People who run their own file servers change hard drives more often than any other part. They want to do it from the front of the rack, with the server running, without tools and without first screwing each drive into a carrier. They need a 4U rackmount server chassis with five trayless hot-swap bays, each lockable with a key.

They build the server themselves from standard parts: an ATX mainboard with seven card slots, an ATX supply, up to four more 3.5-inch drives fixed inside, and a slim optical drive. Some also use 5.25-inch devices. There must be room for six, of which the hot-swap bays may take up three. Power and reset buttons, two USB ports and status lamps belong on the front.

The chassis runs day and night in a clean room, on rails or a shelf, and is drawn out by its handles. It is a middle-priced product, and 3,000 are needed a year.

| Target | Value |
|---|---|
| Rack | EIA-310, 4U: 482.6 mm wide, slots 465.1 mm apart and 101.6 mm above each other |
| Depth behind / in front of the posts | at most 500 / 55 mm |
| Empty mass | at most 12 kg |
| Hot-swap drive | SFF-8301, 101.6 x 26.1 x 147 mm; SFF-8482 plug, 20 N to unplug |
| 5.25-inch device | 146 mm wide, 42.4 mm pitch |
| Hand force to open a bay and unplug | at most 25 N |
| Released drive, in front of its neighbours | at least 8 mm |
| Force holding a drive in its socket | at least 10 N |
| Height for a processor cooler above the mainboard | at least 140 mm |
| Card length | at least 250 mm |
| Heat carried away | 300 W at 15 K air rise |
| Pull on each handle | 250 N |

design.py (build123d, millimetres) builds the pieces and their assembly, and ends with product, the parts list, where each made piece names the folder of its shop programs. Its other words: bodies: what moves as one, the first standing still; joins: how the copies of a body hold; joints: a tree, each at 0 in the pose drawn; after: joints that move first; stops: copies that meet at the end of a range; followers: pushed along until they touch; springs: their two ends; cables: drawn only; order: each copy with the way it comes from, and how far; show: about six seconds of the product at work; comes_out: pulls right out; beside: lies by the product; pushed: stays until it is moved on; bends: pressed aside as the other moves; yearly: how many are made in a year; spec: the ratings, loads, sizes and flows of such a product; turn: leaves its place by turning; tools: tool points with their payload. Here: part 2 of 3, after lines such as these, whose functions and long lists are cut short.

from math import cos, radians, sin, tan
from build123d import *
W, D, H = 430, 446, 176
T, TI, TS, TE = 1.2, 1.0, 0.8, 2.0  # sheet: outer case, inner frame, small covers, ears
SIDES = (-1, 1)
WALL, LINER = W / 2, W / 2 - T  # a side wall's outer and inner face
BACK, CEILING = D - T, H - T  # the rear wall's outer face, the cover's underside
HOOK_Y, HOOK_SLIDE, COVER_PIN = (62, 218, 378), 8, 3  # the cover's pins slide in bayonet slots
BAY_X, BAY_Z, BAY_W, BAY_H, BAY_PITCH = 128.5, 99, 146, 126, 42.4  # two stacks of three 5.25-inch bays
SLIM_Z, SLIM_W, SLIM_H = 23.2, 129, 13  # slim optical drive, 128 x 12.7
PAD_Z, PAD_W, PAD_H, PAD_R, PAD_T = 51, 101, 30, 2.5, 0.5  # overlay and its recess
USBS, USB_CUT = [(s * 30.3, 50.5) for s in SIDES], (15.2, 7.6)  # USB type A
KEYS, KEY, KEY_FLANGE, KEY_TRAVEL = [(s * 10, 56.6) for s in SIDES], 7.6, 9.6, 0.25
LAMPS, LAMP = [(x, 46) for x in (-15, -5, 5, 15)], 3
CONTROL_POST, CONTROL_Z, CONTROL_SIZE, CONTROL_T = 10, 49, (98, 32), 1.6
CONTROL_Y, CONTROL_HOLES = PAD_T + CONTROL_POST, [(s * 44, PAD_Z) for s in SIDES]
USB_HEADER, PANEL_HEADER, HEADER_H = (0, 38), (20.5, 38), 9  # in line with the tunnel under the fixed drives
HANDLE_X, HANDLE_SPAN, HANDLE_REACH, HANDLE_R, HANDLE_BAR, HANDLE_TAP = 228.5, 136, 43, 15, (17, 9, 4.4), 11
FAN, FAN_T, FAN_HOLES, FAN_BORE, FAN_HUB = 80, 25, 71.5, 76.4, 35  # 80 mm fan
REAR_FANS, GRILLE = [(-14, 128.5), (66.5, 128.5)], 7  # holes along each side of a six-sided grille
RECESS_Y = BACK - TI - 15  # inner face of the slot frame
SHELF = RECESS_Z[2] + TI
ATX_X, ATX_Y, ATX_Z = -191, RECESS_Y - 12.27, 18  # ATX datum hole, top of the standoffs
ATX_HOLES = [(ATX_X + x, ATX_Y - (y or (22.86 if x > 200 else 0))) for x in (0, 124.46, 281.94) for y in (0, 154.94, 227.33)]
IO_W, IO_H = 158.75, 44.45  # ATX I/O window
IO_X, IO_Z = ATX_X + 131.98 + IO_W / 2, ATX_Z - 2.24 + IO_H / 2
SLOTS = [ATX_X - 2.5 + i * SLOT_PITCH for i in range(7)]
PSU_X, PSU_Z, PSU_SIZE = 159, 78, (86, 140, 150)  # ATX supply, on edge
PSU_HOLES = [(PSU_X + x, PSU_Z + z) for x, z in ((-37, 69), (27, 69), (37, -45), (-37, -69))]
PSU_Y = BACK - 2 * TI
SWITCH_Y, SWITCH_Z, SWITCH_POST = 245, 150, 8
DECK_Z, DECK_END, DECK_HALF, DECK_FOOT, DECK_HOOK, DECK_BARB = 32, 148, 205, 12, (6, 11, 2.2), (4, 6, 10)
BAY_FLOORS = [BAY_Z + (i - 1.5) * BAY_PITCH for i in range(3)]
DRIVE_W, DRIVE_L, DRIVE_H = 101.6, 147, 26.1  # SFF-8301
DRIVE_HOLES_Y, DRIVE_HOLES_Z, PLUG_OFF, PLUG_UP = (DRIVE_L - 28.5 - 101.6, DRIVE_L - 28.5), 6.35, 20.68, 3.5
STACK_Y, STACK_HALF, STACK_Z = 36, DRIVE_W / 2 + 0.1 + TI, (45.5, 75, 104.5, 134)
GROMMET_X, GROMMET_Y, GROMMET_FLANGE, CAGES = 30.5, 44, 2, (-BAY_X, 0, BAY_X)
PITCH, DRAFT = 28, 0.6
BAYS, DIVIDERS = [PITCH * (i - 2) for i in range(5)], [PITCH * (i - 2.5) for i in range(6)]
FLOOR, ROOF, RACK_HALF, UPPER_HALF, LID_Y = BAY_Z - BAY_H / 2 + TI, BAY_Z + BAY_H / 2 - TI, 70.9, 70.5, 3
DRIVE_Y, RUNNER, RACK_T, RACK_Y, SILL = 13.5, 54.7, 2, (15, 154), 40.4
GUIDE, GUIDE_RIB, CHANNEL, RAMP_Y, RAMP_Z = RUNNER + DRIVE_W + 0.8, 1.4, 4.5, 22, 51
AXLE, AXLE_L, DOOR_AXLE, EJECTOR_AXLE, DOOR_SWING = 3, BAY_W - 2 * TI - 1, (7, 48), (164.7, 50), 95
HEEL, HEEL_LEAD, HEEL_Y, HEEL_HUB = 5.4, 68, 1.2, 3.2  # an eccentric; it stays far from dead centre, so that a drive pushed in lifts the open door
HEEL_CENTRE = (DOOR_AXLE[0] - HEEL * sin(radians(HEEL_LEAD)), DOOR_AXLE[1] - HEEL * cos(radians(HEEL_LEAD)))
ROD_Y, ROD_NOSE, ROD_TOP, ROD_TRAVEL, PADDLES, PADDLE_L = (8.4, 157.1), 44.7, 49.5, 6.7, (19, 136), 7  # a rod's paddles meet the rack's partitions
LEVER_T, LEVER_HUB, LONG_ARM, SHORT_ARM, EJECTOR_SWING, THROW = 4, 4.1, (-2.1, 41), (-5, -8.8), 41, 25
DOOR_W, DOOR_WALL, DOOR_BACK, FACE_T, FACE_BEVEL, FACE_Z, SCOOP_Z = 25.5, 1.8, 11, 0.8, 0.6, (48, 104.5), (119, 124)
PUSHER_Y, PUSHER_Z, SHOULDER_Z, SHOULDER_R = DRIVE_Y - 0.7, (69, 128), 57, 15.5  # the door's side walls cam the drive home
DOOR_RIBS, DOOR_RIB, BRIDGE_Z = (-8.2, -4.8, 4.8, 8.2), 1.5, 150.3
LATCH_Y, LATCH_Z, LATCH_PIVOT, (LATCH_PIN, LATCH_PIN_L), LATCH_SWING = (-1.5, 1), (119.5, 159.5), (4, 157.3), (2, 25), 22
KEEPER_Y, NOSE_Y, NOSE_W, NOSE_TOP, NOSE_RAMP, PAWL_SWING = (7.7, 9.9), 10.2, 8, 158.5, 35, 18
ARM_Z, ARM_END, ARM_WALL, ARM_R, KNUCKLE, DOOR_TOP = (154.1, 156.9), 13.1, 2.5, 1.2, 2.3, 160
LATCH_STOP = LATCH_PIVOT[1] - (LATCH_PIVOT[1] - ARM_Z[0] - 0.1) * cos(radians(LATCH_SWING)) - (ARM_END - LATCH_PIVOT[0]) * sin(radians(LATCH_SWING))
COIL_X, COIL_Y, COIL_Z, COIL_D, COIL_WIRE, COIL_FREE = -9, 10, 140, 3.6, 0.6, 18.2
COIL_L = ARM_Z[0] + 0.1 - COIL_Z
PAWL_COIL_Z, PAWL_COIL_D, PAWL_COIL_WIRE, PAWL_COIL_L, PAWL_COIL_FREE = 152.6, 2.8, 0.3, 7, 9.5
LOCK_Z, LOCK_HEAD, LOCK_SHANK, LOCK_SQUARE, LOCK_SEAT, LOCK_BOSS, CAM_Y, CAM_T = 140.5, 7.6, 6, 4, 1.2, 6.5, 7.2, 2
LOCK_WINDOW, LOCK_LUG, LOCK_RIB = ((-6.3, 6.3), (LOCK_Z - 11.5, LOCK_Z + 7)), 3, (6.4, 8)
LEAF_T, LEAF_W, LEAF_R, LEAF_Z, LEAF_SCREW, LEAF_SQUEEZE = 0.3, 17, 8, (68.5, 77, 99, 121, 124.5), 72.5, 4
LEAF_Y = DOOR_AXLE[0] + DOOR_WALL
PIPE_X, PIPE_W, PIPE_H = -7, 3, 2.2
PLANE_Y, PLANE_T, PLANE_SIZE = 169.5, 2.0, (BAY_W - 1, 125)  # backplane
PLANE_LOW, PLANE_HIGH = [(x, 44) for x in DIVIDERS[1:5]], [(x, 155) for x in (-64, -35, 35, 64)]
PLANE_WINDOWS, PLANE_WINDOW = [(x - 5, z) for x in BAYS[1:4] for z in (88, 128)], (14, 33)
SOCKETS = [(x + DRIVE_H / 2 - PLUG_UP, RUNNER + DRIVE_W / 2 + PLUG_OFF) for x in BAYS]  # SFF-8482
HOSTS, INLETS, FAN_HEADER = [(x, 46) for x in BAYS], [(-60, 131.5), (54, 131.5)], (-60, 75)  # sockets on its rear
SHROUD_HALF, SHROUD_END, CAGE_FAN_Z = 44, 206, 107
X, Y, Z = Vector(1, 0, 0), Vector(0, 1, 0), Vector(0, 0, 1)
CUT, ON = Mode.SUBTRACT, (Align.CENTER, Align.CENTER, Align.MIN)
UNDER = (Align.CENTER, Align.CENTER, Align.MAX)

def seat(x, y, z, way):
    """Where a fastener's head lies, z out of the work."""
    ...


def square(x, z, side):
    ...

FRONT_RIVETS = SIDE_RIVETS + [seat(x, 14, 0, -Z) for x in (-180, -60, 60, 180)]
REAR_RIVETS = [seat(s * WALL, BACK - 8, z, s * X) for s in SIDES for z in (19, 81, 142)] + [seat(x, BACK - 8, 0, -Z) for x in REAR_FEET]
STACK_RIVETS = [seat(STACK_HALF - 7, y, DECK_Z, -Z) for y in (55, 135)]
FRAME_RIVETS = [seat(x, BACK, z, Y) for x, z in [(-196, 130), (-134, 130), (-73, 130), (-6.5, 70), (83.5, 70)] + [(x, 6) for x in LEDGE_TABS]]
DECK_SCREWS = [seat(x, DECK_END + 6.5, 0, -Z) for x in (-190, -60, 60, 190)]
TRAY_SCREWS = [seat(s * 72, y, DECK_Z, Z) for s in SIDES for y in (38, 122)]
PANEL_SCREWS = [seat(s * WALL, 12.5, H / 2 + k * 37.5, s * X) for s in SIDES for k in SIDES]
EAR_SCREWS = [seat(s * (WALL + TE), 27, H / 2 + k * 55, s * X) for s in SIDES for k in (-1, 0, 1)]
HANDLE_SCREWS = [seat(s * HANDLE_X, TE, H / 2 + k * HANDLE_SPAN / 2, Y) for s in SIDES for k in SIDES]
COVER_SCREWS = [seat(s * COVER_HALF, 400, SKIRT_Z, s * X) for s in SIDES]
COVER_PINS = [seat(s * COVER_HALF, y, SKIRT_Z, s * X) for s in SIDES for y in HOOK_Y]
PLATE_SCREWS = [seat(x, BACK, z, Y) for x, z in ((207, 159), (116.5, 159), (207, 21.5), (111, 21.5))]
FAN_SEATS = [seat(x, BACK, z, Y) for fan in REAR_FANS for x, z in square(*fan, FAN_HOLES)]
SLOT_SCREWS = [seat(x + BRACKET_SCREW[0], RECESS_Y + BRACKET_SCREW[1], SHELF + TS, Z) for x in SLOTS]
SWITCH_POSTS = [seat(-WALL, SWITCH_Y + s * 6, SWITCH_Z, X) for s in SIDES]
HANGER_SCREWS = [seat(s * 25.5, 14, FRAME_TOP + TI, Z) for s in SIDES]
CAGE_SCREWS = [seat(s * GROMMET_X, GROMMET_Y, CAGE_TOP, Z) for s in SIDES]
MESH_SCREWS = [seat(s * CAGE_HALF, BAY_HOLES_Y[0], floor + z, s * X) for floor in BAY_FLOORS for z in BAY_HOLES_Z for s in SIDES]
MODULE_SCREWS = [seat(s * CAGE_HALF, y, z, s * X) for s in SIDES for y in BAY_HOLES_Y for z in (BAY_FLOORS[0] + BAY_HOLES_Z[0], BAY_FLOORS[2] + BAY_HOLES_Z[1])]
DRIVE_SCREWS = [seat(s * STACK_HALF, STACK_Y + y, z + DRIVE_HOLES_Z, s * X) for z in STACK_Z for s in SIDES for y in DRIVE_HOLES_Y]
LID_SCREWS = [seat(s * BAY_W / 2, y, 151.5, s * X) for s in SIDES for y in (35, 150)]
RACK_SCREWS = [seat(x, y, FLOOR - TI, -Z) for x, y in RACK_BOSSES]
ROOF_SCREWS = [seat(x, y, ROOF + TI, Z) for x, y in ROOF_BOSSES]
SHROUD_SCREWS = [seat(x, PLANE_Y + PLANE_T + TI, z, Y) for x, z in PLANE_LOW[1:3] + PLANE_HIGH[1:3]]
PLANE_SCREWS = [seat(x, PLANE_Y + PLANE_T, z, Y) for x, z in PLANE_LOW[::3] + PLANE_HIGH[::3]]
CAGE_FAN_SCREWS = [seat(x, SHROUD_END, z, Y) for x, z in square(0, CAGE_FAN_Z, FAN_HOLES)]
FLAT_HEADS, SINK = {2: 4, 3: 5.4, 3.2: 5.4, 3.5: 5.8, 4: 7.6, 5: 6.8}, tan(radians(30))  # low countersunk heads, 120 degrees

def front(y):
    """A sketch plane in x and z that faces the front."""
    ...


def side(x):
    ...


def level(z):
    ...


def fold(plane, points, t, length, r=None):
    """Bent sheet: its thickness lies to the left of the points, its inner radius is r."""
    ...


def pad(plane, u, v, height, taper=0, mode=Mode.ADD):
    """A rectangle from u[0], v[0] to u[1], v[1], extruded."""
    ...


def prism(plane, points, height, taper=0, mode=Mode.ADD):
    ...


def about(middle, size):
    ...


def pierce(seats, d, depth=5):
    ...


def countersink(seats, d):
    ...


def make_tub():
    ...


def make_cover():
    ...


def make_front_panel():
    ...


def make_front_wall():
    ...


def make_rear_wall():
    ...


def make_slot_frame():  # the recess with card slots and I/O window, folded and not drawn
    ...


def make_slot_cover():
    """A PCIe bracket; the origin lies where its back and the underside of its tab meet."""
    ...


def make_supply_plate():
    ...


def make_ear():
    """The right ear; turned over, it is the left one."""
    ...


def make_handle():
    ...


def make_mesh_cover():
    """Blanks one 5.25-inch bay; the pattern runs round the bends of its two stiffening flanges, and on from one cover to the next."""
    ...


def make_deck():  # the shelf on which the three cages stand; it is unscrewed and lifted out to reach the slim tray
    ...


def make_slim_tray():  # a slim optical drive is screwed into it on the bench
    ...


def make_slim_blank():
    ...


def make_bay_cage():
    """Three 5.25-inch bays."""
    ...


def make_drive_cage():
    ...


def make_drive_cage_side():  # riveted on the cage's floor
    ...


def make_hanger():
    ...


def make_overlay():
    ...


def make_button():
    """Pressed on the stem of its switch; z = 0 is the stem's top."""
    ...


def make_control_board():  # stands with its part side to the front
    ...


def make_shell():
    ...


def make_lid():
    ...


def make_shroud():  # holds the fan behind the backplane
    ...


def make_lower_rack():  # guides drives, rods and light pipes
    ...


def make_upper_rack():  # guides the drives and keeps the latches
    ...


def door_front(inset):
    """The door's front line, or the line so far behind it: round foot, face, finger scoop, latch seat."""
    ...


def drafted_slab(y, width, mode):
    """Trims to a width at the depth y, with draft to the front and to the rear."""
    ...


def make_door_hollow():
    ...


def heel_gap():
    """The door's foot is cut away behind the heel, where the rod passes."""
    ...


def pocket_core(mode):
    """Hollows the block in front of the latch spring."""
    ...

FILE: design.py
def make_door():
    (y, z), (py, pz), back, lug = DOOR_AXLE, LATCH_PIVOT, FACE_T + DOOR_WALL, KEEPER_Y[0] - 0.25
    hollow, wall, inner = make_door_hollow(), LATCH_Y[1] + DOOR_WALL, DOOR_W / 2 - DOOR_WALL
    with BuildPart() as door:
        with BuildSketch(side(-DOOR_W)):
            with BuildLine():
                foot, top = door_front(0)
                Polyline(top, (2, DOOR_TOP - 0.1), (y, DOOR_TOP), (lug, DOOR_TOP - 0.1), (lug, GUIDE - 0.6), (DOOR_BACK, GUIDE - 3.5),
                         (DOOR_BACK, PUSHER_Z[1] + 4), (PUSHER_Y, PUSHER_Z[1]), (PUSHER_Y, PUSHER_Z[0]))
                RadiusArc((PUSHER_Y, PUSHER_Z[0]), (y, SHOULDER_Z), -SHOULDER_R)  # the corner of an ejected drive rides on this shoulder
                Line((y, SHOULDER_Z), foot)
            make_face()
            with Locations(DOOR_AXLE):
                Circle(3.4)
        extrude(amount=2 * DOOR_W)
        drafted_slab(y, DOOR_W, Mode.INTERSECT)
        add(hollow, mode=CUT)
        heel_gap()
        for x in DOOR_RIBS:  # they carry a hand that leans on the open door
            pad(front(back - 0.1), about(x, DOOR_RIB), (z + 2, FACE_Z[1] - 1), back - y, DRAFT)
        with BuildSketch(front(back - 0.1)):
            with Locations((0, LEAF_SCREW)):
                Circle(3)
        extrude(amount=back - 0.1 - LEAF_Y, taper=DRAFT)
        pierce([seat(0, LEAF_Y, LEAF_SCREW, Y)], 2.3, 6.7)
        with BuildPart() as heel:
            with BuildSketch(side(-LEVER_T)):
                with Locations(HEEL_CENTRE):
                    Circle(HEEL)
                with Locations((HEEL_Y, z + 1)):
                    Rectangle(20, 20, align=(Align.MIN, Align.MAX), mode=Mode.INTERSECT)
                with Locations(DOOR_AXLE):
                    Circle(HEEL_HUB)
                Polygon((y, LEAF_SCREW - 2), (back - 0.1, LEAF_SCREW - 2), (back - 0.1, z), DOOR_AXLE, align=None)
            extrude(amount=2 * LEVER_T)
            drafted_slab(HEEL_CENTRE[0], LEVER_T - 0.6, Mode.INTERSECT)
        pad(front(wall + 1), *LOCK_WINDOW, 4, mode=CUT)
        pad(front(wall), LOCK_RIB, about(LOCK_Z, 9), wall - CAM_Y + 0.3, DRAFT)  # the cam turns behind this rib
        pad(front(wall), (-inner - 1, -6.1), (COIL_Z - 1.5, LATCH_STOP + 0.1), wall - PUSHER_Y - 0.1, DRAFT)  # spring pocket and the latch's stop
        for across, low in (((LOCK_RIB[0], inner + 1), LATCH_STOP - 1.5), (LOCK_RIB, LOCK_Z + 4)):  # a ledge on a rib stops its other arm
            pad(front(wall), across, (low, LATCH_STOP + 0.1), wall - PUSHER_Y - 0.1, DRAFT)
        pocket_core(CUT)
        with Locations((COIL_X, COIL_Y, COIL_Z)):
            Cone(COIL_D / 2 + 0.1, COIL_D / 2 + 0.2, LATCH_STOP + 0.5 - COIL_Z, align=ON, mode=CUT)
        pierce([seat(DOOR_W, y, z, X)], AXLE + 0.2, 2 * DOOR_W)
        pierce([seat(DOOR_W, py, pz, X)], LATCH_PIN - 0.02, 2 * DOOR_W)
    return door.part


def make_door_face():
    """Brushed aluminium, with its long edges bevelled."""
    with BuildPart() as face:
        Box(DOOR_W - 0.5, FACE_Z[1] - FACE_Z[0], FACE_T, align=ON)
        chamfer(face.edges().filter_by(Axis.Y).group_by(Axis.Z)[-1], FACE_BEVEL)
    return face.part


def spigot(y, way):
    """Holds one end of the pawl's spring."""
    r = PAWL_COIL_D / 2 - PAWL_COIL_WIRE - 0.1
    with Locations(seat(0, y, PAWL_COIL_Z, way) * Pos(0, 0, -0.2)):
        Cone(r, r - 0.2, 1.6, align=ON)


def make_latch():
    (y0, y1), (py, pz), half = LATCH_Y, LATCH_PIVOT, DOOR_W / 2 - DOOR_WALL - 0.2
    gap, tall = NOSE_W / 2 + 0.2, LATCH_Z[1] - LATCH_Z[0]
    with BuildPart() as latch:
        with BuildSketch(front(y1)):
            with Locations((0, sum(LATCH_Z) / 2)):
                RectangleRounded(DOOR_W, tall, 1.2)
        extrude(amount=y1 - y0)
        chamfer(latch.edges().group_by(Axis.Y)[0], 1)
        with BuildSketch(front(y0)):  # grip grooves, which stop short of the lock
            with Locations((0, sum(LATCH_Z) / 2)):
                with GridLocations(2.8, 0, 8, 1):
                    Rectangle(1, tall - 5)
            with Locations((0, LOCK_Z)):
                Circle(8.5, mode=CUT)
        extrude(amount=-0.4, mode=CUT)
        for s in SIDES:  # an arm on each side of the pawl presses its pegs down, then lands on a stop and pulls the door open
            pad(front(y1), (s * gap, s * half), ARM_Z, y1 - ARM_END, DRAFT)
            for x in (gap, half - ARM_WALL):
                pad(front(y1), (s * x, s * (x + ARM_WALL)), (ARM_Z[0], LATCH_Z[1]), y1 - py - KNUCKLE, DRAFT)
        fillet(latch.edges().filter_by_position(Axis.Y, *about(py + KNUCKLE, 0.1)).group_by(Axis.Z, tol_digits=1)[0], ARM_R)
        spigot(y1, Y)
        with BuildSketch(front(y1)):
            with Locations((0, LOCK_Z)):
                Circle(5.3)
        extrude(amount=y1 - LOCK_BOSS, taper=DRAFT)
        with Locations(seat(0, LOCK_SEAT, LOCK_Z, -Y)):
            Cylinder(LOCK_HEAD / 2 + 0.15, 3, align=ON, mode=CUT)
            Cone(LOCK_SHANK / 2 + 0.08, LOCK_SHANK / 2 + 0.14, LOCK_BOSS - LOCK_SEAT, align=UNDER, mode=CUT)
        with BuildSketch(front(LOCK_SEAT)):  # a quarter turn for the lock's lug
            with Locations((0, LOCK_Z)):
                Circle(LOCK_HEAD / 2 + 0.15)
            with Locations((-0.8, LOCK_Z + 0.8)):
                Rectangle(6, 6, align=(Align.MIN, Align.MAX), mode=Mode.INTERSECT)
        extrude(amount=-LOCK_LUG - 0.2, mode=CUT)
        pierce([seat(DOOR_W, py, pz, X)], LATCH_PIN + 0.2, 2 * DOOR_W)
    return latch.part


def make_pawl():  # on the latch's pin; it ducks under the keeper by itself, while a thumb holds the latch shut
    (py, pz), leg, under, foot, crest = LATCH_PIVOT, LATCH_Y[1] + PAWL_COIL_L, ARM_Z[0] + 0.4, PAWL_COIL_Z - 1.7, NOSE_Y + 0.4
    toe = py - (py - LATCH_Y[1] - (pz - under) * sin(radians(PAWL_SWING))) / cos(radians(PAWL_SWING))  # meets the latch's back
    with BuildPart() as pawl:
        with BuildSketch(side(0)):  # the nose is level with the pin, so that a pull can't turn it
            Polygon((toe, under), (leg, under), (leg, foot), (leg + 2.8, foot), (leg + 3.4, under), (ARM_END, under + 1), (ARM_END, NOSE_TOP - (ARM_END - crest) * tan(radians(NOSE_RAMP))),
                    (crest, NOSE_TOP), (NOSE_Y, NOSE_TOP), (NOSE_Y, ARM_Z[1]), (toe + 0.5, ARM_Z[1]), align=None)
            with Locations(LATCH_PIVOT):
                Circle(KNUCKLE)
        extrude(amount=NOSE_W / 2, taper=DRAFT)
        with Locations(seat(0, leg + 1.5, ARM_Z[0] - 1.15, X)):
            Cone(1.25, 1.2, NOSE_W / 2 + 1.7, align=ON)
        mirror(about=Plane.YZ)
        spigot(leg, -Y)
        pierce([seat(NOSE_W, py, pz, X)], LATCH_PIN + 0.2, 2 * NOSE_W)
    return pawl.part


def make_lock():
    """The barrel; z = 0 is the back of its head, the key enters from +z."""
    shank = CAM_Y - LOCK_SEAT
    with BuildPart() as lock:
        Cone(LOCK_HEAD / 2, LOCK_HEAD / 2 - 0.1, 3, align=ON)
        chamfer(lock.edges().group_by(Axis.Z)[-1], 0.3)
        Cone(LOCK_SHANK / 2 - 0.1, LOCK_SHANK / 2, shank, align=UNDER)
        pad(Plane.XY, (-0.8, 0.8), (-LOCK_HEAD / 2 + 0.1, 0), -LOCK_LUG, 1)
        pad(level(-shank), about(0, LOCK_SQUARE), about(0, LOCK_SQUARE), 0.1 - CAM_T, 1)
        with BuildSketch(level(3)) as socket:
            RegularPolygon(3.3, 3, rotation=90)
            fillet(socket.vertices(), 0.3)
        extrude(amount=-2.2, taper=3, mode=CUT)
        with Locations((0, 0, 0.1 - shank - CAM_T)):
            Cone(1.19, 1.11, 6.8, align=ON, mode=CUT)  # cored for an M2.5 thread-forming screw, DIN 7500
    return lock.part


def make_cam():  # turns behind a rib of the door
    with BuildPart() as cam:
        with BuildSketch():
            Circle(5.1)
            with Locations((0, -4.9)):
                RectangleRounded(6, 9.8, 1.5)
            Rectangle(LOCK_SQUARE + 0.1, LOCK_SQUARE + 0.1, mode=CUT)
        extrude(amount=CAM_T)
    return cam.part


def make_key():  # triangular key for the locks
    with BuildPart() as key:
        with BuildSketch():
            RectangleRounded(18, 12, 4)
            with Locations((0, -2)):
                Circle(2, mode=CUT)
        extrude(amount=2.4, taper=3)
        prism(front(5), [(-2.25, 0), (2.25, 0), (2.2, 0.5), (0.3, 3.8), (-0.3, 3.8), (-2.2, 0.5)], -14)
    return key.part


def make_leaf_spring():  # presses the drive into its socket
    z0, z1, z2, z3, z4 = LEAF_Z
    with BuildPart() as leaf:
        fold(side(-LEAF_W / 2), [(LEAF_Y, z4), (LEAF_Y, z3), (DRIVE_Y + 0.1, z2), (LEAF_Y, z1), (LEAF_Y, z0)], LEAF_T, LEAF_W, LEAF_R)
        fillet(leaf.edges().filter_by(Axis.Y).filter_by(lambda e: not z0 + 0.1 < e.center().Z < z4 - 0.1), 1.5)
        pierce([seat(0, LEAF_Y + 1, LEAF_SCREW, Y)], 3.2)
    return leaf.part


def make_coil(d, wire, length):  # one returns the latch, a light one the pawl
    with BuildPart() as spring:
        Cylinder(d / 2, length, align=ON)
        Cylinder(d / 2 - wire, length, align=ON, mode=CUT)
    return spring.part

def make_push_rod():  # runs under the drive, from the door's heel to the ejector
    (y0, y1), (a, b), low, bar, high = ROD_Y, PADDLES, FLOOR + 0.1, FLOOR + 7, ROD_TOP
    with BuildPart() as rod:
        with BuildSketch(side(-LEVER_T / 2)) as outline:
            Polygon((y0, low), (y1, low), (y1, bar - 2.6), (b + PADDLE_L, bar), (b + PADDLE_L, high), (b, high), (b, bar),
                    (a, bar), (a, high), (y0 + 2.5, high), (y0 + 2.5, ROD_NOSE), (y0, ROD_NOSE), align=None)
            fillet(outline.vertices(), 0.3)
        extrude(amount=LEVER_T, taper=DRAFT)
    return rod.part


def make_ejector():  # a lever about the rear axle
    with BuildPart() as ejector:
        with BuildSketch(side(-LEVER_T / 2)):
            Circle(LEVER_HUB)
            for tip, r in ((Vector(LONG_ARM), 2), (Vector(SHORT_ARM), 2.5)):
                across = Z.cross(tip).normalized()
                Polygon(across * (0.1 - LEVER_HUB), tip - across * r, tip + across * r, across * (LEVER_HUB - 0.1), align=None)
                with Locations(tip):
                    Circle(r)
        extrude(amount=LEVER_T, taper=DRAFT)
        pierce([seat(LEVER_T, 0, 0, X)], AXLE + 0.2, 2 * LEVER_T)
    return ejector.part


def make_axle():  # one for the doors, one for the ejectors
    with BuildPart() as axle:
        Cylinder(AXLE / 2, AXLE_L, rotation=(0, 90, 0))
        chamfer(axle.edges().filter_by(GeomType.CIRCLE), 0.3)
    return axle.part


def make_light_pipe():  # from the backplane's lamp to the sill
    with BuildPart() as pipe:
        pad(level(0), about(0, PIPE_W), (4.2, PLANE_Y - 1.6), PIPE_H)
        pad(level(0), about(0, PIPE_W + 3), (4.2, RACK_Y[0] - 0.4), PIPE_H)
        prism(front(0), [(-1.9, 0), (1.9, 0), (0, PIPE_H)], -4.2)
    return pipe.part


def make_backplane():  # stands with its drive side to the front
    with BuildPart() as board:
        with BuildSketch():
            RectangleRounded(*PLANE_SIZE, 2)
            with Locations(*[(x, z - BAY_Z) for x, z in PLANE_WINDOWS]):
                RectangleRounded(*PLANE_WINDOW, 2, mode=CUT)
            with Locations(*[(x, z - BAY_Z) for x, z in PLANE_LOW + PLANE_HIGH]):
                Circle(1.6, mode=CUT)
        extrude(amount=PLANE_T)
    return board.part


# Bought parts
def cross_recess(z, size, depth):
    for u, v in ((size, size / 4), (size / 4, size)):
        pad(level(z), about(0, u), about(0, v), -depth, mode=CUT)


def make_flat_screw(d, length):
    head = FLAT_HEADS[d] / 2
    with BuildPart() as screw:
        Cylinder(d / 2, length, align=UNDER)
        Cone(d / 2, head, (head - d / 2) * SINK, align=UNDER)
        cross_recess(0, 0.8 * d, 1.2)
    return screw.part


def make_pan_screw(d, length, head, tall):
    with BuildPart() as screw:
        Cylinder(head / 2, tall, align=ON)
        fillet(screw.edges().group_by(Axis.Z)[-1], tall / 2)
        Cylinder(d / 2, length, align=UNDER)
        cross_recess(tall, d, tall / 2)
    return screw.part


def make_shoulder_screw():
    with BuildPart() as screw:
        with Locations((0, 0, 4.5)):
            Cylinder(5.5, 2, align=ON)
        chamfer(screw.edges().group_by(Axis.Z)[-1], 0.4)
        Cylinder(3.5, 4.5, align=ON)
        Cylinder(1.5, 2.5, align=UNDER)
        cross_recess(6.5, 3, 1.5)
    return screw.part


def make_rivet(grip):
    head = FLAT_HEADS[3.2] / 2
    with BuildPart() as rivet:
        with BuildSketch(Plane.XZ):
            Polygon((0, -0.8), (0, -grip - 2.6), (1.7, -grip - 2.6), (2.3, -grip - 1), (2.3, -grip), (1.6, -grip), (1.6, (1.6 - head) * SINK), (head, 0), (0.9, 0), (0.9, -0.8), align=None)
        revolve(axis=Axis.Z)
    return rivet.part


def make_cover_pin():
    """A shoulder rivet, staked flush in the cover's skirt."""
    head, neck = FLAT_HEADS[2] / 2, 1.15
    with BuildPart() as pin:
        with BuildSketch(Plane.XZ):
            Polygon((0, 0), (0, -4), (COVER_PIN / 2, -4), (COVER_PIN / 2, -T), (neck, -T), (neck, (neck - head) * SINK), (head, 0), align=None)
        revolve(axis=Axis.Z)
    return pin.part


def make_board_standoff():
    """Hexagonal, with a seat of 6 for the ATX hole of 3.96; staked flush in the floor."""
    head, neck = FLAT_HEADS[3.5] / 2, 1.9
    with BuildPart() as standoff:
        with BuildSketch(level(T)):
            RegularPolygon(3, 6, major_radius=False)
        extrude(amount=ATX_Z - T)
        Cylinder(neck, T, align=ON)
        Cone(head, neck, (head - neck) * SINK, align=ON)
        pierce([seat(0, 0, ATX_Z, Z)], 3, 8)
    return standoff.part


def make_ring(outer, bore, length):
    """Standoffs, washers and pins."""
    with BuildPart() as ring:
        Cylinder(outer / 2, length, align=ON)
        if bore:
            Cylinder(bore / 2, length, align=ON, mode=CUT)
    return ring.part


def make_grommet():
    with BuildPart() as grommet:
        with Locations((0, 0, 0), (0, 0, GROMMET_FLANGE + TI)):
            Cylinder(7, GROMMET_FLANGE, align=ON)
        fillet(grommet.edges().filter_by(GeomType.CIRCLE), 0.8)
        Cylinder(5, 2 * GROMMET_FLANGE + TI, align=ON)
        Cylinder(3.5, 2 * GROMMET_FLANGE + TI, align=ON, mode=CUT)
    return grommet.part


def make_fan_frame():
    """The outlet lies on z = 0."""
    with BuildPart() as frame:
        with BuildSketch(Plane.XY, level(FAN_T - 4)):
            RectangleRounded(FAN, FAN, 3.5)
            with GridLocations(FAN_HOLES, FAN_HOLES, 2, 2):
                Circle(2.15, mode=CUT)
        extrude(amount=4)
        Cylinder(FAN / 2 - 0.2, FAN_T, align=ON)
        Cylinder(FAN_BORE / 2, FAN_T, align=ON, mode=CUT)
        with BuildSketch():
            Circle(FAN_HUB / 2)
            Rectangle(FAN - 2, 4.2)
            Rectangle(4.2, FAN - 2)
        extrude(amount=3)
    return frame.part


def make_fan_rotor():
    with BuildPart() as blade:
        for r, lean, chord in ((FAN_HUB / 2 - 1, 55, 20), (FAN_BORE / 2 - 3.6, 38, 26)):
            with BuildSketch(side(r)):
                with Locations((0, 14)):
                    Rectangle(chord, 1.2, rotation=lean)
        loft()
    with BuildPart() as rotor:
        with Locations((0, 0, 3.4)):
            Cylinder(FAN_HUB / 2, FAN_T - 4.4, align=ON)
        fillet(rotor.edges().group_by(Axis.Z)[-1], 1.4)
        with PolarLocations(0, 7):
            add(blade.part)
    return rotor.part


def make_fan_guard():
    with BuildPart() as guard:
        with BuildSketch():
            for angle in (45, -45):
                Rectangle(FAN_HOLES * 2 ** 0.5, 1.6, rotation=angle)
            with GridLocations(FAN_HOLES, FAN_HOLES, 2, 2):
                Circle(4.2)
        extrude(amount=1.6)
        with Locations((0, 0, 2.2)):
            for r in range(7, 40, 6):
                Torus(r, 0.8)
        countersink([seat(x, y, 1.6, Z) for x, y in square(0, 0, FAN_HOLES)], 5)
    return guard.part


def make_usb_shell():
    """USB type A, upright: 12.5 x 5.1 inside."""
    with BuildPart() as shell:
        Box(13.1, 5.7, CONTROL_Y - 0.9, align=ON)
        with BuildSketch(level(CONTROL_Y - 0.9)):
            RectangleRounded(14.5, 7, 1.2)
        extrude(amount=0.6)
        with Locations((0, 0, 0.5)):
            Box(12.5, 5.1, CONTROL_Y, align=ON, mode=CUT)
    return shell.part


def make_usb_tongue():
    with BuildPart() as tongue:
        pad(level(0.5), about(0, 12.5), about(0, 5.1), 1)
        pad(level(1.5), about(0, 11.1), (0.1, 1.9), CONTROL_Y - 2.3)
    return tongue.part


def make_switch_body():
    with BuildPart() as body:
        Box(6, 6, 3.5, align=ON)
        with GridLocations(7, 4.5, 2, 2):
            Box(2, 0.7, 0.3, align=ON)
        with Locations((0, 0, 2.2)):
            Cylinder(1.85, 2, align=ON, mode=CUT)
    return body.part


def make_lamp():
    with BuildPart() as lamp:
        Cylinder(LAMP / 2, CONTROL_Y + 0.2, align=ON)
        fillet(lamp.edges().group_by(Axis.Z)[-1], 1.2)
        Cylinder(2, CONTROL_Y - 4.5, align=ON)  # its spacer
    return lamp.part


def make_drive_socket():
    reach = PLANE_Y - DRIVE_Y - DRIVE_L
    with BuildPart() as socket:
        Box(6, 44, reach, align=ON)
        Box(4.4, 41, reach + 5, align=ON)
        chamfer(socket.edges().group_by(Axis.Z)[-1], 1)
        with Locations((0, 0, reach)):
            Box(1.4, 34, 5, align=ON, mode=CUT)
    return socket.part


def make_cover_switch():
    with BuildPart() as body:
        pad(side(0), about(0, 20), (-4, 12), 7)
        pierce([seat(7, s * 6, 0, X) for s in SIDES], 3.2, 7)
        with Locations((3.5, 0, 8)):
            Cylinder(1.6, 4, align=ON, mode=CUT)
    return body.part


# What the owner fits, to their standards' outlines
def make_drive():
    with BuildPart() as drive:
        pad(level(0), about(0, DRIVE_W), (0, DRIVE_L), DRIVE_H)
        chamfer(drive.edges().filter_by(Axis.Z), 1)
        pad(front(DRIVE_L), about(PLUG_OFF, 42.7), about(PLUG_UP, 5.4), 5.5, mode=CUT)
        pad(front(DRIVE_L - 0.5), about(PLUG_OFF, 33), about(PLUG_UP, 1.2), 5)
        pierce([seat(s * DRIVE_W / 2, y, DRIVE_HOLES_Z, s * X) for s in SIDES for y in DRIVE_HOLES_Y], 3.5)
    return drive.part


def make_supply():
    w, deep, tall = PSU_SIZE
    with BuildPart() as supply:
        pad(front(PSU_Y), about(PSU_X, w), about(PSU_Z, tall), deep)
        pad(front(PSU_Y), about(PSU_X + 1, 16.3), about(36, 24.3), 18, mode=CUT)
        pad(front(PSU_Y), about(PSU_X + 22, 10), about(36, 16), -2)
        pierce([seat(x, PSU_Y, z, Y) for x, z in PSU_HOLES], 3.5, 7)
    return supply.part


def make_mainboard():
    rear, top = ATX_Y + 10.16, ATX_Z + 1.6
    with BuildPart() as board:
        pad(level(ATX_Z), (ATX_X - 16.51, ATX_X + 288.29), (rear - 243.84, rear), 1.6)
        pad(front(RECESS_Y + TI), about(IO_X, IO_W - 0.4), about(IO_Z, IO_H - 0.4), TI)
        pad(front(RECESS_Y), about(IO_X, IO_W - 4), (top, top + 36), 26)
        for x in (-66, -44, -22, 8, 42, 64):
            for z in (6, 16, 26):
                pad(front(RECESS_Y + TI), about(IO_X + x, 13), about(top + z, 5.5), 9, mode=CUT)
        for x in SLOTS[1::2]:
            pad(level(top), about(x + 7, 7.5), (rear - 135, rear - 46), 11)
        pad(level(top), (-35, 65), (270, 340), 125)  # cooler
        pierce([seat(x, y, top, Z) for x, y in ATX_HOLES], 3.96, 1.6)
    return board.part


MODULE, LEFT = Pos(BAY_X, 0, 0), Pos(-BAY_X, 0, 0)
EACH_BAY = [Pos(BAY_X + x, 0, 0) for x in BAYS]
DEMO = 2  # the bay that holds a drive
FACING = Rot(90, 0, 0)  # z to the front, y up
REAR_FAN = Pos(REAR_FANS[0][0], BACK - TI, REAR_FANS[0][1]) * FACING
CAGE_FAN = Pos(BAY_X, SHROUD_END - TI, CAGE_FAN_Z) * FACING
GUARD_SCREWS = [REAR_FAN * Pos(x, y, FAN_T + 1.6) for x, y in square(0, 0, FAN_HOLES)]


def on_control(points):
    return [Pos(x, CONTROL_Y, z) * FACING for x, z in points]


if __name__ == "__main__":
    ear, handle, mesh, cage, hanger, slot_cover, axle = make_ear(), make_handle(), make_mesh_cover(), make_bay_cage(), make_hanger(), make_slot_cover(), make_axle()
    door, face, latch, lock, cam, leaf, coil = make_door(), make_door_face(), make_latch(), make_lock(), make_cam(), make_leaf_spring(), make_coil(COIL_D, COIL_WIRE, COIL_L)
    pawl, pawl_coil, cam_screw, standoff = make_pawl(), make_coil(PAWL_COIL_D, PAWL_COIL_WIRE, PAWL_COIL_L), make_pan_screw(2.5, 6, 5, 2.1), make_board_standoff()
    rod, ejector, pipe, button, drive, socket = make_push_rod(), make_ejector(), make_light_pipe(), make_button(), make_drive(), make_drive_socket()
    frame, rotor, grommet, shoulder, lamp = make_fan_frame(), make_fan_rotor(), make_grommet(), make_shoulder_screw(), make_lamp()
    usb, tongue, switch, stem = make_usb_shell(), make_usb_tongue(), make_switch_body(), make_ring(3.5, 0, 6.8)
    case_rivet, frame_rivet, pan, tapper, supply_screw = make_rivet(T + TI), make_rivet(2 * TI), make_pan_screw(3, 6, 5.6, 2.4), make_pan_screw(2.9, 6.5, 5.5, 2.4), make_pan_screw(3.5, 6, 6.8, 2.4)
    m3x3, m3x4, m4x7, m4x10, rack_screw, fan_screw, drive_screw = (make_flat_screw(*s) for s in ((3, 3), (3, 4), (4, 7), (4, 10), (3, 8), (5, 10), (3.5, 5)))
    assembly = Compound(children=[
        Pos() * make_tub(),  # Tub-1
        Pos() * make_cover(),  # Cover-1
        Pos() * make_front_panel(),  # Front panel-1
        Pos() * make_front_wall(),  # Front wall-1
        Pos() * make_rear_wall(),  # Rear wall-1
        Pos() * make_slot_frame(),  # Slot frame-1
        Pos() * make_supply_plate(),  # Supply plate-1
        Pos() * make_deck(),  # Deck-1
        Pos() * make_slim_tray(),  # Slim tray-1
        Pos(0, 0, SLIM_Z) * make_slim_blank(),  # Slim blank-1
        *[Pos(x, RECESS_Y, SHELF) * slot_cover for x in SLOTS],  # Slot cover
        *[at * ear for at in (Pos(0, 0, H) * Rot(0, 180, 0), Pos())],  # Ear
        *[Pos(s * HANDLE_X, 0, H / 2) * handle for s in SIDES],  # Handle
        *[Pos(-BAY_X, 0, z + BAY_PITCH / 2) * mesh for z in BAY_FLOORS],  # Mesh cover
        *[at * cage for at in (LEFT, MODULE)],  # Bay cage
        Pos() * make_drive_cage(),  # Drive cage-1
        Pos() * make_drive_cage_side(),  # Drive cage side-1
        *[Pos(x, 0, 0) * hanger for x in CAGES],  # Hanger
        *[Pos(x, 0, 0) * at * grommet for x in CAGES for at in CAGE_SCREWS],  # Grommet
        *[Pos(x, 0, 0) * at * shoulder for x in CAGES for at in CAGE_SCREWS],  # Shoulder screw
        Pos() * make_overlay(),  # Overlay-1
        Pos(0, CONTROL_Y + CONTROL_T, CONTROL_Z) * FACING * make_control_board(),  # Control board-1
        *[at * usb for at in on_control(USBS)],  # USB socket
        *[at * tongue for at in on_control(USBS)],  # USB tongue
        *[at * switch for at in on_control(KEYS)],  # Switch
        *[at * Pos(0, 0, 2.7) * stem for at in on_control(KEYS)],  # Switch stem
        *[at * Pos(0, 0, 9.5) * button for at in on_control(KEYS)],  # Button
        *[at * lamp for at in on_control(LAMPS)],  # LED
        Pos(SWITCH_POST - WALL, SWITCH_Y, SWITCH_Z) * make_cover_switch(),  # Cover switch-1
        Pos(SWITCH_POST - WALL + 3.5, SWITCH_Y, SWITCH_Z + 8) * make_ring(3, 0, CEILING - SWITCH_Z - 8),  # Cover switch plunger-1
        *[at * frame for at in (REAR_FAN, CAGE_FAN)],  # Fan
        *[at * rotor for at in (REAR_FAN, CAGE_FAN)],  # Fan rotor
        REAR_FAN * Pos(0, 0, FAN_T) * make_fan_guard(),  # Fan guard-1
        MODULE * make_shell(),  # Shell-1
        MODULE * make_lid(),  # Shell lid-1
        MODULE * make_shroud(),  # Fan shroud-1
        MODULE * make_lower_rack(),  # Lower rack-1
        MODULE * make_upper_rack(),  # Upper rack-1
        Pos(BAY_X, PLANE_Y + PLANE_T, BAY_Z) * FACING * make_backplane(),  # Backplane-1
        *[Pos(BAY_X + x, PLANE_Y, z) * FACING * socket for x, z in SOCKETS],  # Drive socket
        *[Pos(BAY_X, *at) * axle for at in (DOOR_AXLE, EJECTOR_AXLE)],  # Axle
        *[at * door for at in EACH_BAY],  # Door
        *[at * Pos(0, FACE_T, sum(FACE_Z) / 2) * FACING * face for at in EACH_BAY],  # Door face
        *[at * latch for at in EACH_BAY],  # Latch
        *[at * seat(-LATCH_PIN_L / 2, *LATCH_PIVOT, X) * make_ring(LATCH_PIN, 0, LATCH_PIN_L) for at in EACH_BAY],  # Latch pin
        *[at * Pos(COIL_X, COIL_Y, COIL_Z) * coil for at in EACH_BAY],  # Latch spring
        *[at * pawl for at in EACH_BAY],  # Pawl
        *[at * seat(0, LATCH_Y[1], PAWL_COIL_Z, Y) * pawl_coil for at in EACH_BAY],  # Pawl spring
        *[at * Pos(0, LOCK_SEAT, LOCK_Z) * FACING * lock for at in EACH_BAY],  # Lock
        *[at * seat(0, LOCK_BOSS, LOCK_Z, Y) * make_ring(10, 6.4, CAM_Y - LOCK_BOSS) for at in EACH_BAY],  # Wave washer
        *[at * Pos(0, CAM_Y + CAM_T, LOCK_Z) * FACING * cam for at in EACH_BAY],  # Cam
        *[at * seat(0, CAM_Y + CAM_T, LOCK_Z, Y) * cam_screw for at in EACH_BAY],  # Cam screw
        *[at * leaf for at in EACH_BAY],  # Leaf spring
        *[at * seat(0, LEAF_Y + LEAF_T, LEAF_SCREW, Y) * tapper for at in EACH_BAY],  # Leaf screw
        *[at * rod for at in EACH_BAY],  # Push rod
        *[at * Pos(0, *EJECTOR_AXLE) * ejector for at in EACH_BAY],  # Ejector
        *[at * Pos(PIPE_X, 0, FLOOR) * pipe for at in EACH_BAY],  # Light pipe
        Pos(-150, D + 14, 0) * Rot(0, 0, 90) * make_key(),  # Key-1
        *[at * case_rivet for at in FRONT_RIVETS + REAR_RIVETS],  # Case rivet
        *[at * frame_rivet for at in FRAME_RIVETS + STACK_RIVETS],  # Frame rivet
        *[at * make_cover_pin() for at in COVER_PINS],  # Cover pin
        *[Pos(x, y, 0) * standoff for x, y in ATX_HOLES],  # Board standoff
        *[seat(x, PAD_T, z, Y) * make_ring(4.2, 3, CONTROL_POST) for x, z in CONTROL_HOLES],  # Control standoff
        *[at * make_ring(4.2, 3, SWITCH_POST) for at in SWITCH_POSTS],  # Switch standoff

        *[at * m3x4 for at in PANEL_SCREWS],  # Panel screw
        *[at * m3x4 for at in COVER_SCREWS],  # Cover screw
        *[at * m3x4 for at in PLATE_SCREWS],  # Plate screw
        *[at * m3x4 for at in DECK_SCREWS + TRAY_SCREWS],  # Deck screw
        *[Pos(x, 0, 0) * at * m3x4 for x in CAGES for at in HANGER_SCREWS],  # Hanger screw
        *[LEFT * at * m3x3 for at in MESH_SCREWS],  # Mesh screw
        *[MODULE * at * m3x3 for at in LID_SCREWS + MODULE_SCREWS],  # Module screw
        *[MODULE * at * rack_screw for at in RACK_SCREWS + ROOF_SCREWS],  # Rack screw
        *[MODULE * at * pan for at in PLANE_SCREWS + SHROUD_SCREWS],  # Backplane screw
        *[at * m4x7 for at in EAR_SCREWS],  # Ear screw
        *[at * m4x10 for at in HANDLE_SCREWS],  # Handle screw
        *[at * fan_screw for at in FAN_SEATS[:4] + GUARD_SCREWS + [MODULE * s for s in CAGE_FAN_SCREWS]],  # Fan screw
        *[at * pan for at in SLOT_SCREWS],  # Slot screw
        *[seat(x, CONTROL_Y + CONTROL_T, z, Y) * pan for x, z in CONTROL_HOLES],  # Control screw
        *[at * Pos(0, 0, SWITCH_POST + 7) * make_pan_screw(3, 12, 5.6, 2.4) for at in SWITCH_POSTS],  # Switch screw
        *[Pos(x, y, ATX_Z + 1.6) * pan for x, y in ATX_HOLES],  # Board screw
        *[seat(x, BACK - TI, z, Y) * supply_screw for x, z in PSU_HOLES],  # Supply screw
        *[at * drive_screw for at in DRIVE_SCREWS[-4:]],  # Drive screw
        EACH_BAY[DEMO] * Pos(DRIVE_H / 2, DRIVE_Y, RUNNER + DRIVE_W / 2) * Rot(0, -90, 0) * drive,  # Drive-1
        Pos(0, STACK_Y, STACK_Z[-1]) * drive,  # Drive-2
        Pos() * make_supply(),  # Power supply-1
        Pos() * make_mainboard(),  # Mainboard-1
    ])


def copies(name, last, first=1):
    return [f"{name}-{i}" for i in range(first, last + 1)]


def made(name, material, finish, **more):
    return {name: {"folder": name.lower().replace(" ", "_"), "material": material, "finish": finish, **more}}


def bought(name, what, material, finish, grams, **more):
    return {name: {"bought": what, "material": material, "finish": finish, "grams": grams, **more}}


def thread(male, d, pitch, start, end):
    return {"male": male, "d": d, "pitch": pitch, "from": list(start), "to": list(end)}


def screw(name, what, d, pitch, length, start=0.7, finish="zinc steel"):
    return bought(name, what, "steel", finish, round(d * d * (length + 0.5) / 162, 2), threads=[thread(True, d, pitch, (0, 0, -start), (0, 0, -length))])


def put(names, way, travel=20):
    return {"put": [names] if isinstance(names, str) else names, "from": list(way), "travel": travel}


def fasten(name, seats, first=1):
    """One step for each way from which these fasteners go in."""
    ways = {}
    for i, at in enumerate(seats, first):
        ways.setdefault(tuple(round(v) for v in Plane(at).z_dir), []).append(f"{name}-{i}")
    return [put(names, way, 12) for way, names in ways.items()]


def group(name, *steps):
    return {"group": name, "steps": [{"put": [steps[0]]}, *steps[1:]]}


def bay_joints(n):
    x = BAY_X + BAYS[n - 1]
    return [
        {"name": f"door {n}", "type": "hinge", "on": "frame", "moves": f"door {n}", "at": [x, *DOOR_AXLE], "axis": [1, 0, 0], "range": [0, DOOR_SWING],
         "after": {f"latch {n}": LATCH_SWING}, "holds_by": [f"Pawl-{n}", "Upper rack-1"]},
        {"name": f"latch {n}", "type": "hinge", "on": f"door {n}", "moves": f"latch {n}", "at": [x, *LATCH_PIVOT], "axis": [-1, 0, 0], "range": [0, LATCH_SWING]},  # a turned lock blocks it; the range is the unlocked one
        {"name": f"pawl {n}", "type": "hinge", "on": f"latch {n}", "moves": f"pawl {n}", "at": [x, *LATCH_PIVOT], "axis": [-1, 0, 0], "range": [0, PAWL_SWING]},
        {"name": f"lock {n}", "type": "hinge", "on": f"latch {n}", "moves": f"lock {n}", "at": [x, LOCK_SEAT, LOCK_Z], "axis": [0, -1, 0], "range": [0, 90],
         "holds_by": [f"Wave washer-{n}", f"Cam-{n}"]},
        {"name": f"rod {n}", "type": "slide", "on": "frame", "moves": f"rod {n}", "at": [x, ROD_Y[0], FLOOR + 4], "axis": [0, 1, 0], "range": [0, ROD_TRAVEL]},
        {"name": f"ejector {n}", "type": "hinge", "on": "frame", "moves": f"ejector {n}", "at": [x, *EJECTOR_AXLE], "axis": [1, 0, 0], "range": [0, EJECTOR_SWING]}]


def door_steps(n):
    return [group(f"latch {n}", f"Latch-{n}", put(f"Lock-{n}", -Y), put(f"Wave washer-{n}", Y), put(f"Cam-{n}", Y), put(f"Cam screw-{n}", Y)),
            group(f"door {n}", f"Door-{n}", put(f"Door face-{n}", -Y), put(f"Leaf spring-{n}", Y), put(f"Leaf screw-{n}", Y), put(f"Latch spring-{n}", Z),
                  put(f"@latch {n}", -Y), put(f"Pawl spring-{n}", Y), put(f"Pawl-{n}", Y), put(f"Latch pin-{n}", X, 30))]


def cable(d, colour, *points):
    """points: (place, direction)"""
    return {"d": d, "finish": f"{colour} plastic", "through": [["frame", list(at), list(way)] for at, way in points]}


def on_mainboard(x, y):
    return (x, y, ATX_Z + 1.6), -Z


def from_supply(x, z):
    return (PSU_X + x, PSU_Y - PSU_SIZE[1], z), -Y


def on_backplane(at, height, way, dx=0, dz=0):
    return (BAY_X + at[0] + dx, PLANE_Y + PLANE_T + height, at[1] + dz), way


POLES, FAN_LEADS = ((-1.25, "red"), (1.25, "black")), [(2.54 * (i - 1.5), c) for i, c in enumerate(("black", "red", "yellow", "blue"))]
CABLES = [
    *[cable(1.3, c, ((REAR_FANS[0][0] - 25 + u, BACK - TI - FAN_T + 2, REAR_FANS[0][1] - FAN / 2), -Z), on_mainboard(-45 + u, 375)) for u, c in FAN_LEADS],
    *[cable(1.3, c, ((BAY_X - FAN / 2, SHROUD_END - TI - FAN_T + 2, FAN_HEADER[1] + 0.6 * u), -X), on_backplane(FAN_HEADER, 6, -Y, -u)) for u, c in FAN_LEADS],
    *[cable(1.3, c, ((SWITCH_POST - WALL + 3.5, SWITCH_Y + u, SWITCH_Z - 4), -Z), on_mainboard(-198, 215 + u)) for u, c in POLES],
    *[cable(d, "black", *[((x, y, z), Y) for y in (CONTROL_Y + CONTROL_T + HEADER_H, DECK_END)], on_mainboard(x - 20, 215)) for d, (x, z) in ((6, USB_HEADER), (4, PANEL_HEADER))],
    *[cable(1.8, c, from_supply(20 * s, 128 - 4 * i), on_backplane(at, 13, -Y, 0, 5.08 * (1.5 - i))) for s, at in zip(SIDES, INLETS) for i, c in enumerate(("yellow", "black", "black", "red"))],
    *[cable(3, "red", on_backplane(at, 8.4, Y), ((90, 222 + 5 * i, 42), -X), on_mainboard(10, 222 + 5 * i)) for i, at in enumerate(HOSTS)],
    cable(12, "black", from_supply(-20, 70), on_mainboard(80, 262)),
    cable(4, "black", from_supply(-30, 145), ((PLUG_OFF + 8, STACK_Y + DRIVE_L - 0.5, STACK_Z[-1] + PLUG_UP), -Y)),
    cable(3, "red", ((PLUG_OFF - 11, STACK_Y + DRIVE_L - 0.5, STACK_Z[-1] + PLUG_UP), Y), on_mainboard(-5, 240))]
ZINC, STEEL, RESIN, BLACK, PLASTIC = "galvanised steel DX51D", "steel DC01", "PC-ABS V0", "#2a2a2b paint", "#262627 plastic"
FAN_NAME = "axial fan 80 x 80 x 25, PWM with tacho, 3000 to 7400 rpm, 12 V 7.2 W, 73 CFM, 177 Pa"
TACT_NAME, USB_NAME = "long-stem tact switch, 6 mm square, 9.5 tall, 1.6 N, 12 V 50 mA", "USB 3 type A receptacle, upright, short body"
COVER_SWITCH_NAME, UNC = "chassis intrusion switch, push, 30 V 0.1 A", 0.794
N, ONE = range(1, 6), DEMO + 1

product = {
    "name": "4U rackmount server chassis with five trayless bays",
    "yearly": 3000,
    "pieces": {
        **{k: v for name in ("Tub", "Front wall", "Rear wall", "Slot frame", "Supply plate", "Deck", "Slim tray", "Bay cage", "Drive cage", "Drive cage side", "Hanger", "Slot cover", "Cam", "Cover")
           for k, v in made(name, ZINC, "zinc steel").items()},
        **{k: v for name in ("Front panel", "Ear", "Mesh cover", "Slim blank", "Shell", "Shell lid", "Fan shroud") for k, v in made(name, STEEL, BLACK).items()},
        **{k: v for name in ("Lower rack", "Upper rack", "Door", "Latch", "Button") for k, v in made(name, RESIN, PLASTIC).items()},
        **made("Handle", "aluminium 6063-T6", "#1c1c1d paint"),
        **made("Door face", "aluminium 5052-H32", "#343436 anodised"),
        **made("Overlay", "PC", "#333335 plastic"),
        **made("Push rod", "acetal (POM)", "white plastic"),
        **made("Pawl", "acetal (POM)", PLASTIC),
        **made("Ejector", "PA6-GF30 V0", PLASTIC),
        **made("Light pipe", "PC", "clear"),
        **made("Lock", "zinc", "chrome"),
        **made("Key", "zinc", "chrome"),
        **made("Axle", "stainless spring steel 301", "stainless steel"),
        **made("Leaf spring", "stainless spring steel 301", "stainless steel", flexible=True),
        **made("Latch spring", "spring steel", "steel"),
        **made("Pawl spring", "spring steel", "steel"),
        **made("Control board", "FR4", "green plastic"),
        **made("Backplane", "FR4", "green plastic"),
        **bought("Fan", FAN_NAME, "pbt, glass-filled", "black plastic", 65),
        **bought("Fan rotor", FAN_NAME, "pbt, glass-filled", "dark grey plastic", 45),
        **bought("Fan guard", "wire finger guard for an 80 mm fan", "steel", "chrome", 18),
        **bought("USB socket", USB_NAME, "steel", "nickel", 1.3),
        **bought("USB tongue", USB_NAME, "pbt", "#1f5fb8 plastic", 0.4),
        **bought("Switch", TACT_NAME, "pa6", "black plastic", 0.25),
        **bought("Switch stem", TACT_NAME, "pom", "black plastic", 0.08),
        **bought("LED", "LED 3 mm, 2 V 10 mA, on a spacer", "epoxy", "white plastic", 0.2),
        **bought("Cover switch", COVER_SWITCH_NAME, "pa6", "black plastic", 3),
        **bought("Cover switch plunger", COVER_SWITCH_NAME, "pom", "white plastic", 0.2),
        **bought("Drive socket", "SAS receptacle SFF-8482, 29 contacts, upright", "lcp", "black plastic", 4),
        **bought("Grommet", "rubber grommet for a 10 mm hole, 10 x 7, 1 mm panel", "rubber", "black rubber", 0.65, flexible=True),
        **bought("Case rivet", "blind rivet 3.2 x 6, countersunk, grip 1.5 to 3.5", "aluminium", "aluminium", 0.2, set=True),
        **bought("Frame rivet", "blind rivet 3.2 x 6, countersunk, grip 1.5 to 3.5", "aluminium", "aluminium", 0.2, set=True),
        **bought("Cover pin", "shoulder rivet, pin 3 x 2.8, shank 2.3", "steel", "zinc steel", 0.2, set=True),
        **bought("Shoulder screw", "damper shoulder screw M3, shoulder 7 x 4.5", "steel", "blackened steel", 2.9, threads=[thread(True, 3, 0.5, (0, 0, 0), (0, 0, -2.5))]),
        **{k: v for name in ("Panel screw", "Cover screw", "Plate screw", "Deck screw", "Hanger screw") for k, v in screw(name, "low countersunk screw M3x4, cross recess", 3, 0.5, 4).items()},
        **{k: v for name in ("Mesh screw", "Module screw") for k, v in screw(name, "low countersunk screw M3x3, cross recess", 3, 0.5, 3).items()},
        **screw("Rack screw", "low countersunk thread-forming screw 3x8, cross recess", 3, -1.1, 8, finish="blackened steel"),
        **screw("Ear screw", "low countersunk screw M4x7, cross recess", 4, 0.7, 7, 1.1, "blackened steel"),
        **screw("Handle screw", "low countersunk screw M4x10, cross recess", 4, 0.7, 10, 1.1, "blackened steel"),
        **screw("Fan screw", "self-tapping fan screw 5x10, countersunk, cross recess", 5, -1.6, 10),
        **screw("Supply screw", "pan head screw 6-32 x 6, cross recess", 3.5, UNC, 6, 0),
        **screw("Drive screw", "low countersunk screw 6-32 x 5, cross recess", 3.5, UNC, 5),
        **{name: {"bought": "ISO7045 M3x6"} for name in ("Backplane screw", "Slot screw", "Control screw", "Board screw")},
        **screw("Cam screw", "thread-forming pan head screw M2.5x6, DIN 7500, cross recess", 2.5, -0.45, 6, 0),
        "Leaf screw": {"bought": "TAPPING 2.9x6.5"},
        "Switch screw": {"bought": "ISO7045 M3x12"},
        **bought("Latch pin", "knurled hinge pin 2 x 25", "steel", "nickel", 0.6),
        **bought("Wave washer", "wave spring washer 6.4 x 10 x 0.15, free height 1.3, 12 N at 0.7", "spring steel", "steel", 0.1, flexible=True),
        **bought("Board standoff", "rivet standoff M3, hexagon 6 x 16.8, shank 3.8", "steel", "zinc steel", 3.8, set=True, threads=[thread(False, 3, 0.5, (0, 0, ATX_Z), (0, 0, ATX_Z - 7))]),
        "Control standoff": {"bought": f"STANDOFF M3x{CONTROL_POST}"},
        "Switch standoff": {"bought": f"STANDOFF M3x{SWITCH_POST}"},
        **bought("Drive", "3.5-inch hard drive, 8 W", "aluminium", "aluminium", 620, threads=[
            thread(False, 3.5, UNC, (s * DRIVE_W / 2, y, DRIVE_HOLES_Z), (s * (DRIVE_W / 2 - 5), y, DRIVE_HOLES_Z)) for s in SIDES for y in DRIVE_HOLES_Y]),
        **bought("Power supply", "ATX power supply unit", "steel", "black paint", 1600, threads=[thread(False, 3.5, UNC, (x, PSU_Y, z), (x, PSU_Y - 7, z)) for x, z in PSU_HOLES]),
        **bought("Mainboard", "ATX mainboard with I/O shield and cooler", "FR4", "dark grey plastic", 1400, prop=True),
    },
    "bodies": {
        "frame": ["Tub-1"],
        **{f"door {n}": [f"{p}-{n}" for p in ("Door", "Door face", "Leaf spring", "Leaf screw", "Latch pin", "Latch spring")] for n in N},
        **{f"latch {n}": [f"Latch-{n}", f"Wave washer-{n}", f"Pawl spring-{n}"] for n in N},
        **{f"pawl {n}": [f"Pawl-{n}"] for n in N},
        **{f"lock {n}": [f"Lock-{n}", f"Cam-{n}", f"Cam screw-{n}"] for n in N},
        **{f"rod {n}": [f"Push rod-{n}"] for n in N},
        **{f"ejector {n}": [f"Ejector-{n}"] for n in N},
        "drive": ["Drive-1"], "rear fan": ["Fan rotor-1"], "cage fan": ["Fan rotor-2"],
        "power": ["Button-1", "Switch stem-1"], "reset": ["Button-2", "Switch stem-2"],
    },
    "joins": [
        *[[c, "Tub-1", "stake"] for c in copies("Board standoff", 9)],
        *[[c, "Cover-1", "stake"] for c in copies("Cover pin", 6)],
        *[[c, "Tub-1", "press"] for c in copies("Switch standoff", 2)],
        *[[c, "Front panel-1", "press"] for c in copies("Control standoff", 2)],
        *[[c, "Control board-1", "solder"] for c in copies("USB socket", 2) + copies("Switch", 2) + copies("LED", 4)],
        *[[c, "Backplane-1", "solder"] for c in copies("Drive socket", 5)],
        *[[f"Button-{n}", f"Switch stem-{n}", "press"] for n in (1, 2)],
        *[[f"Door face-{n}", f"Door-{n}", "glue"] for n in N],
        *[[f"Latch pin-{n}", f"Door-{n}", "press"] for n in N],
        ["Overlay-1", "Front panel-1", "glue"], ["Slim blank-1", "Slim tray-1", "snap"],
    ],
    "joints": [
        *[joint for n in N for joint in bay_joints(n)],
        {"name": "drive", "type": "slide", "on": "frame", "moves": "drive", "at": [BAY_X + BAYS[DEMO], DRIVE_Y, RUNNER + DRIVE_W / 2], "axis": [0, -1, 0], "range": [0, 165],
         "comes_out": True, "after": {f"latch {ONE}": LATCH_SWING, f"door {ONE}": DOOR_SWING}},
        *[{"name": name, "type": "hinge", "on": "frame", "moves": name, "at": list(at.position), "axis": [0, 1, 0]} for name, at in (("rear fan", REAR_FAN), ("cage fan", CAGE_FAN))],
        *[{"name": name, "type": "slide", "on": "frame", "moves": name, "at": [x, 0, z], "axis": [0, 1, 0], "range": [0, KEY_TRAVEL]} for name, (x, z) in zip(("power", "reset"), KEYS)],
    ],
    "stops": [stop for n in N for stop in (
        {"joint": f"door {n}", "at": 0, "between": [f"Door-{n}", "Upper rack-1"]},
        {"joint": f"door {n}", "at": DOOR_SWING, "between": [f"Door face-{n}", "Lower rack-1"]},
        {"joint": f"latch {n}", "at": LATCH_SWING, "between": [f"Latch-{n}", f"Door-{n}"]},
        *[{"joint": f"pawl {n}", "at": at, "between": [f"Pawl-{n}", f"Latch-{n}"]} for at in (0, PAWL_SWING)],
        {"joint": f"lock {n}", "at": 90, "between": [f"Lock-{n}", f"Latch-{n}"]})],
    "followers": [
        *[{"joint": f"rod {n}", "between": [f"Push rod-{n}", f"Door-{n}"], "pushed": True} for n in N],
        *[{"joint": f"ejector {n}", "between": [f"Ejector-{n}", f"Push rod-{n}"], "pushed": True} for n in N],
        {"joint": "drive", "between": ["Drive-1", f"Ejector-{ONE}"], "pushed": True}],
    "bends": [[f"Leaf spring-{ONE}", "Drive-1"]],
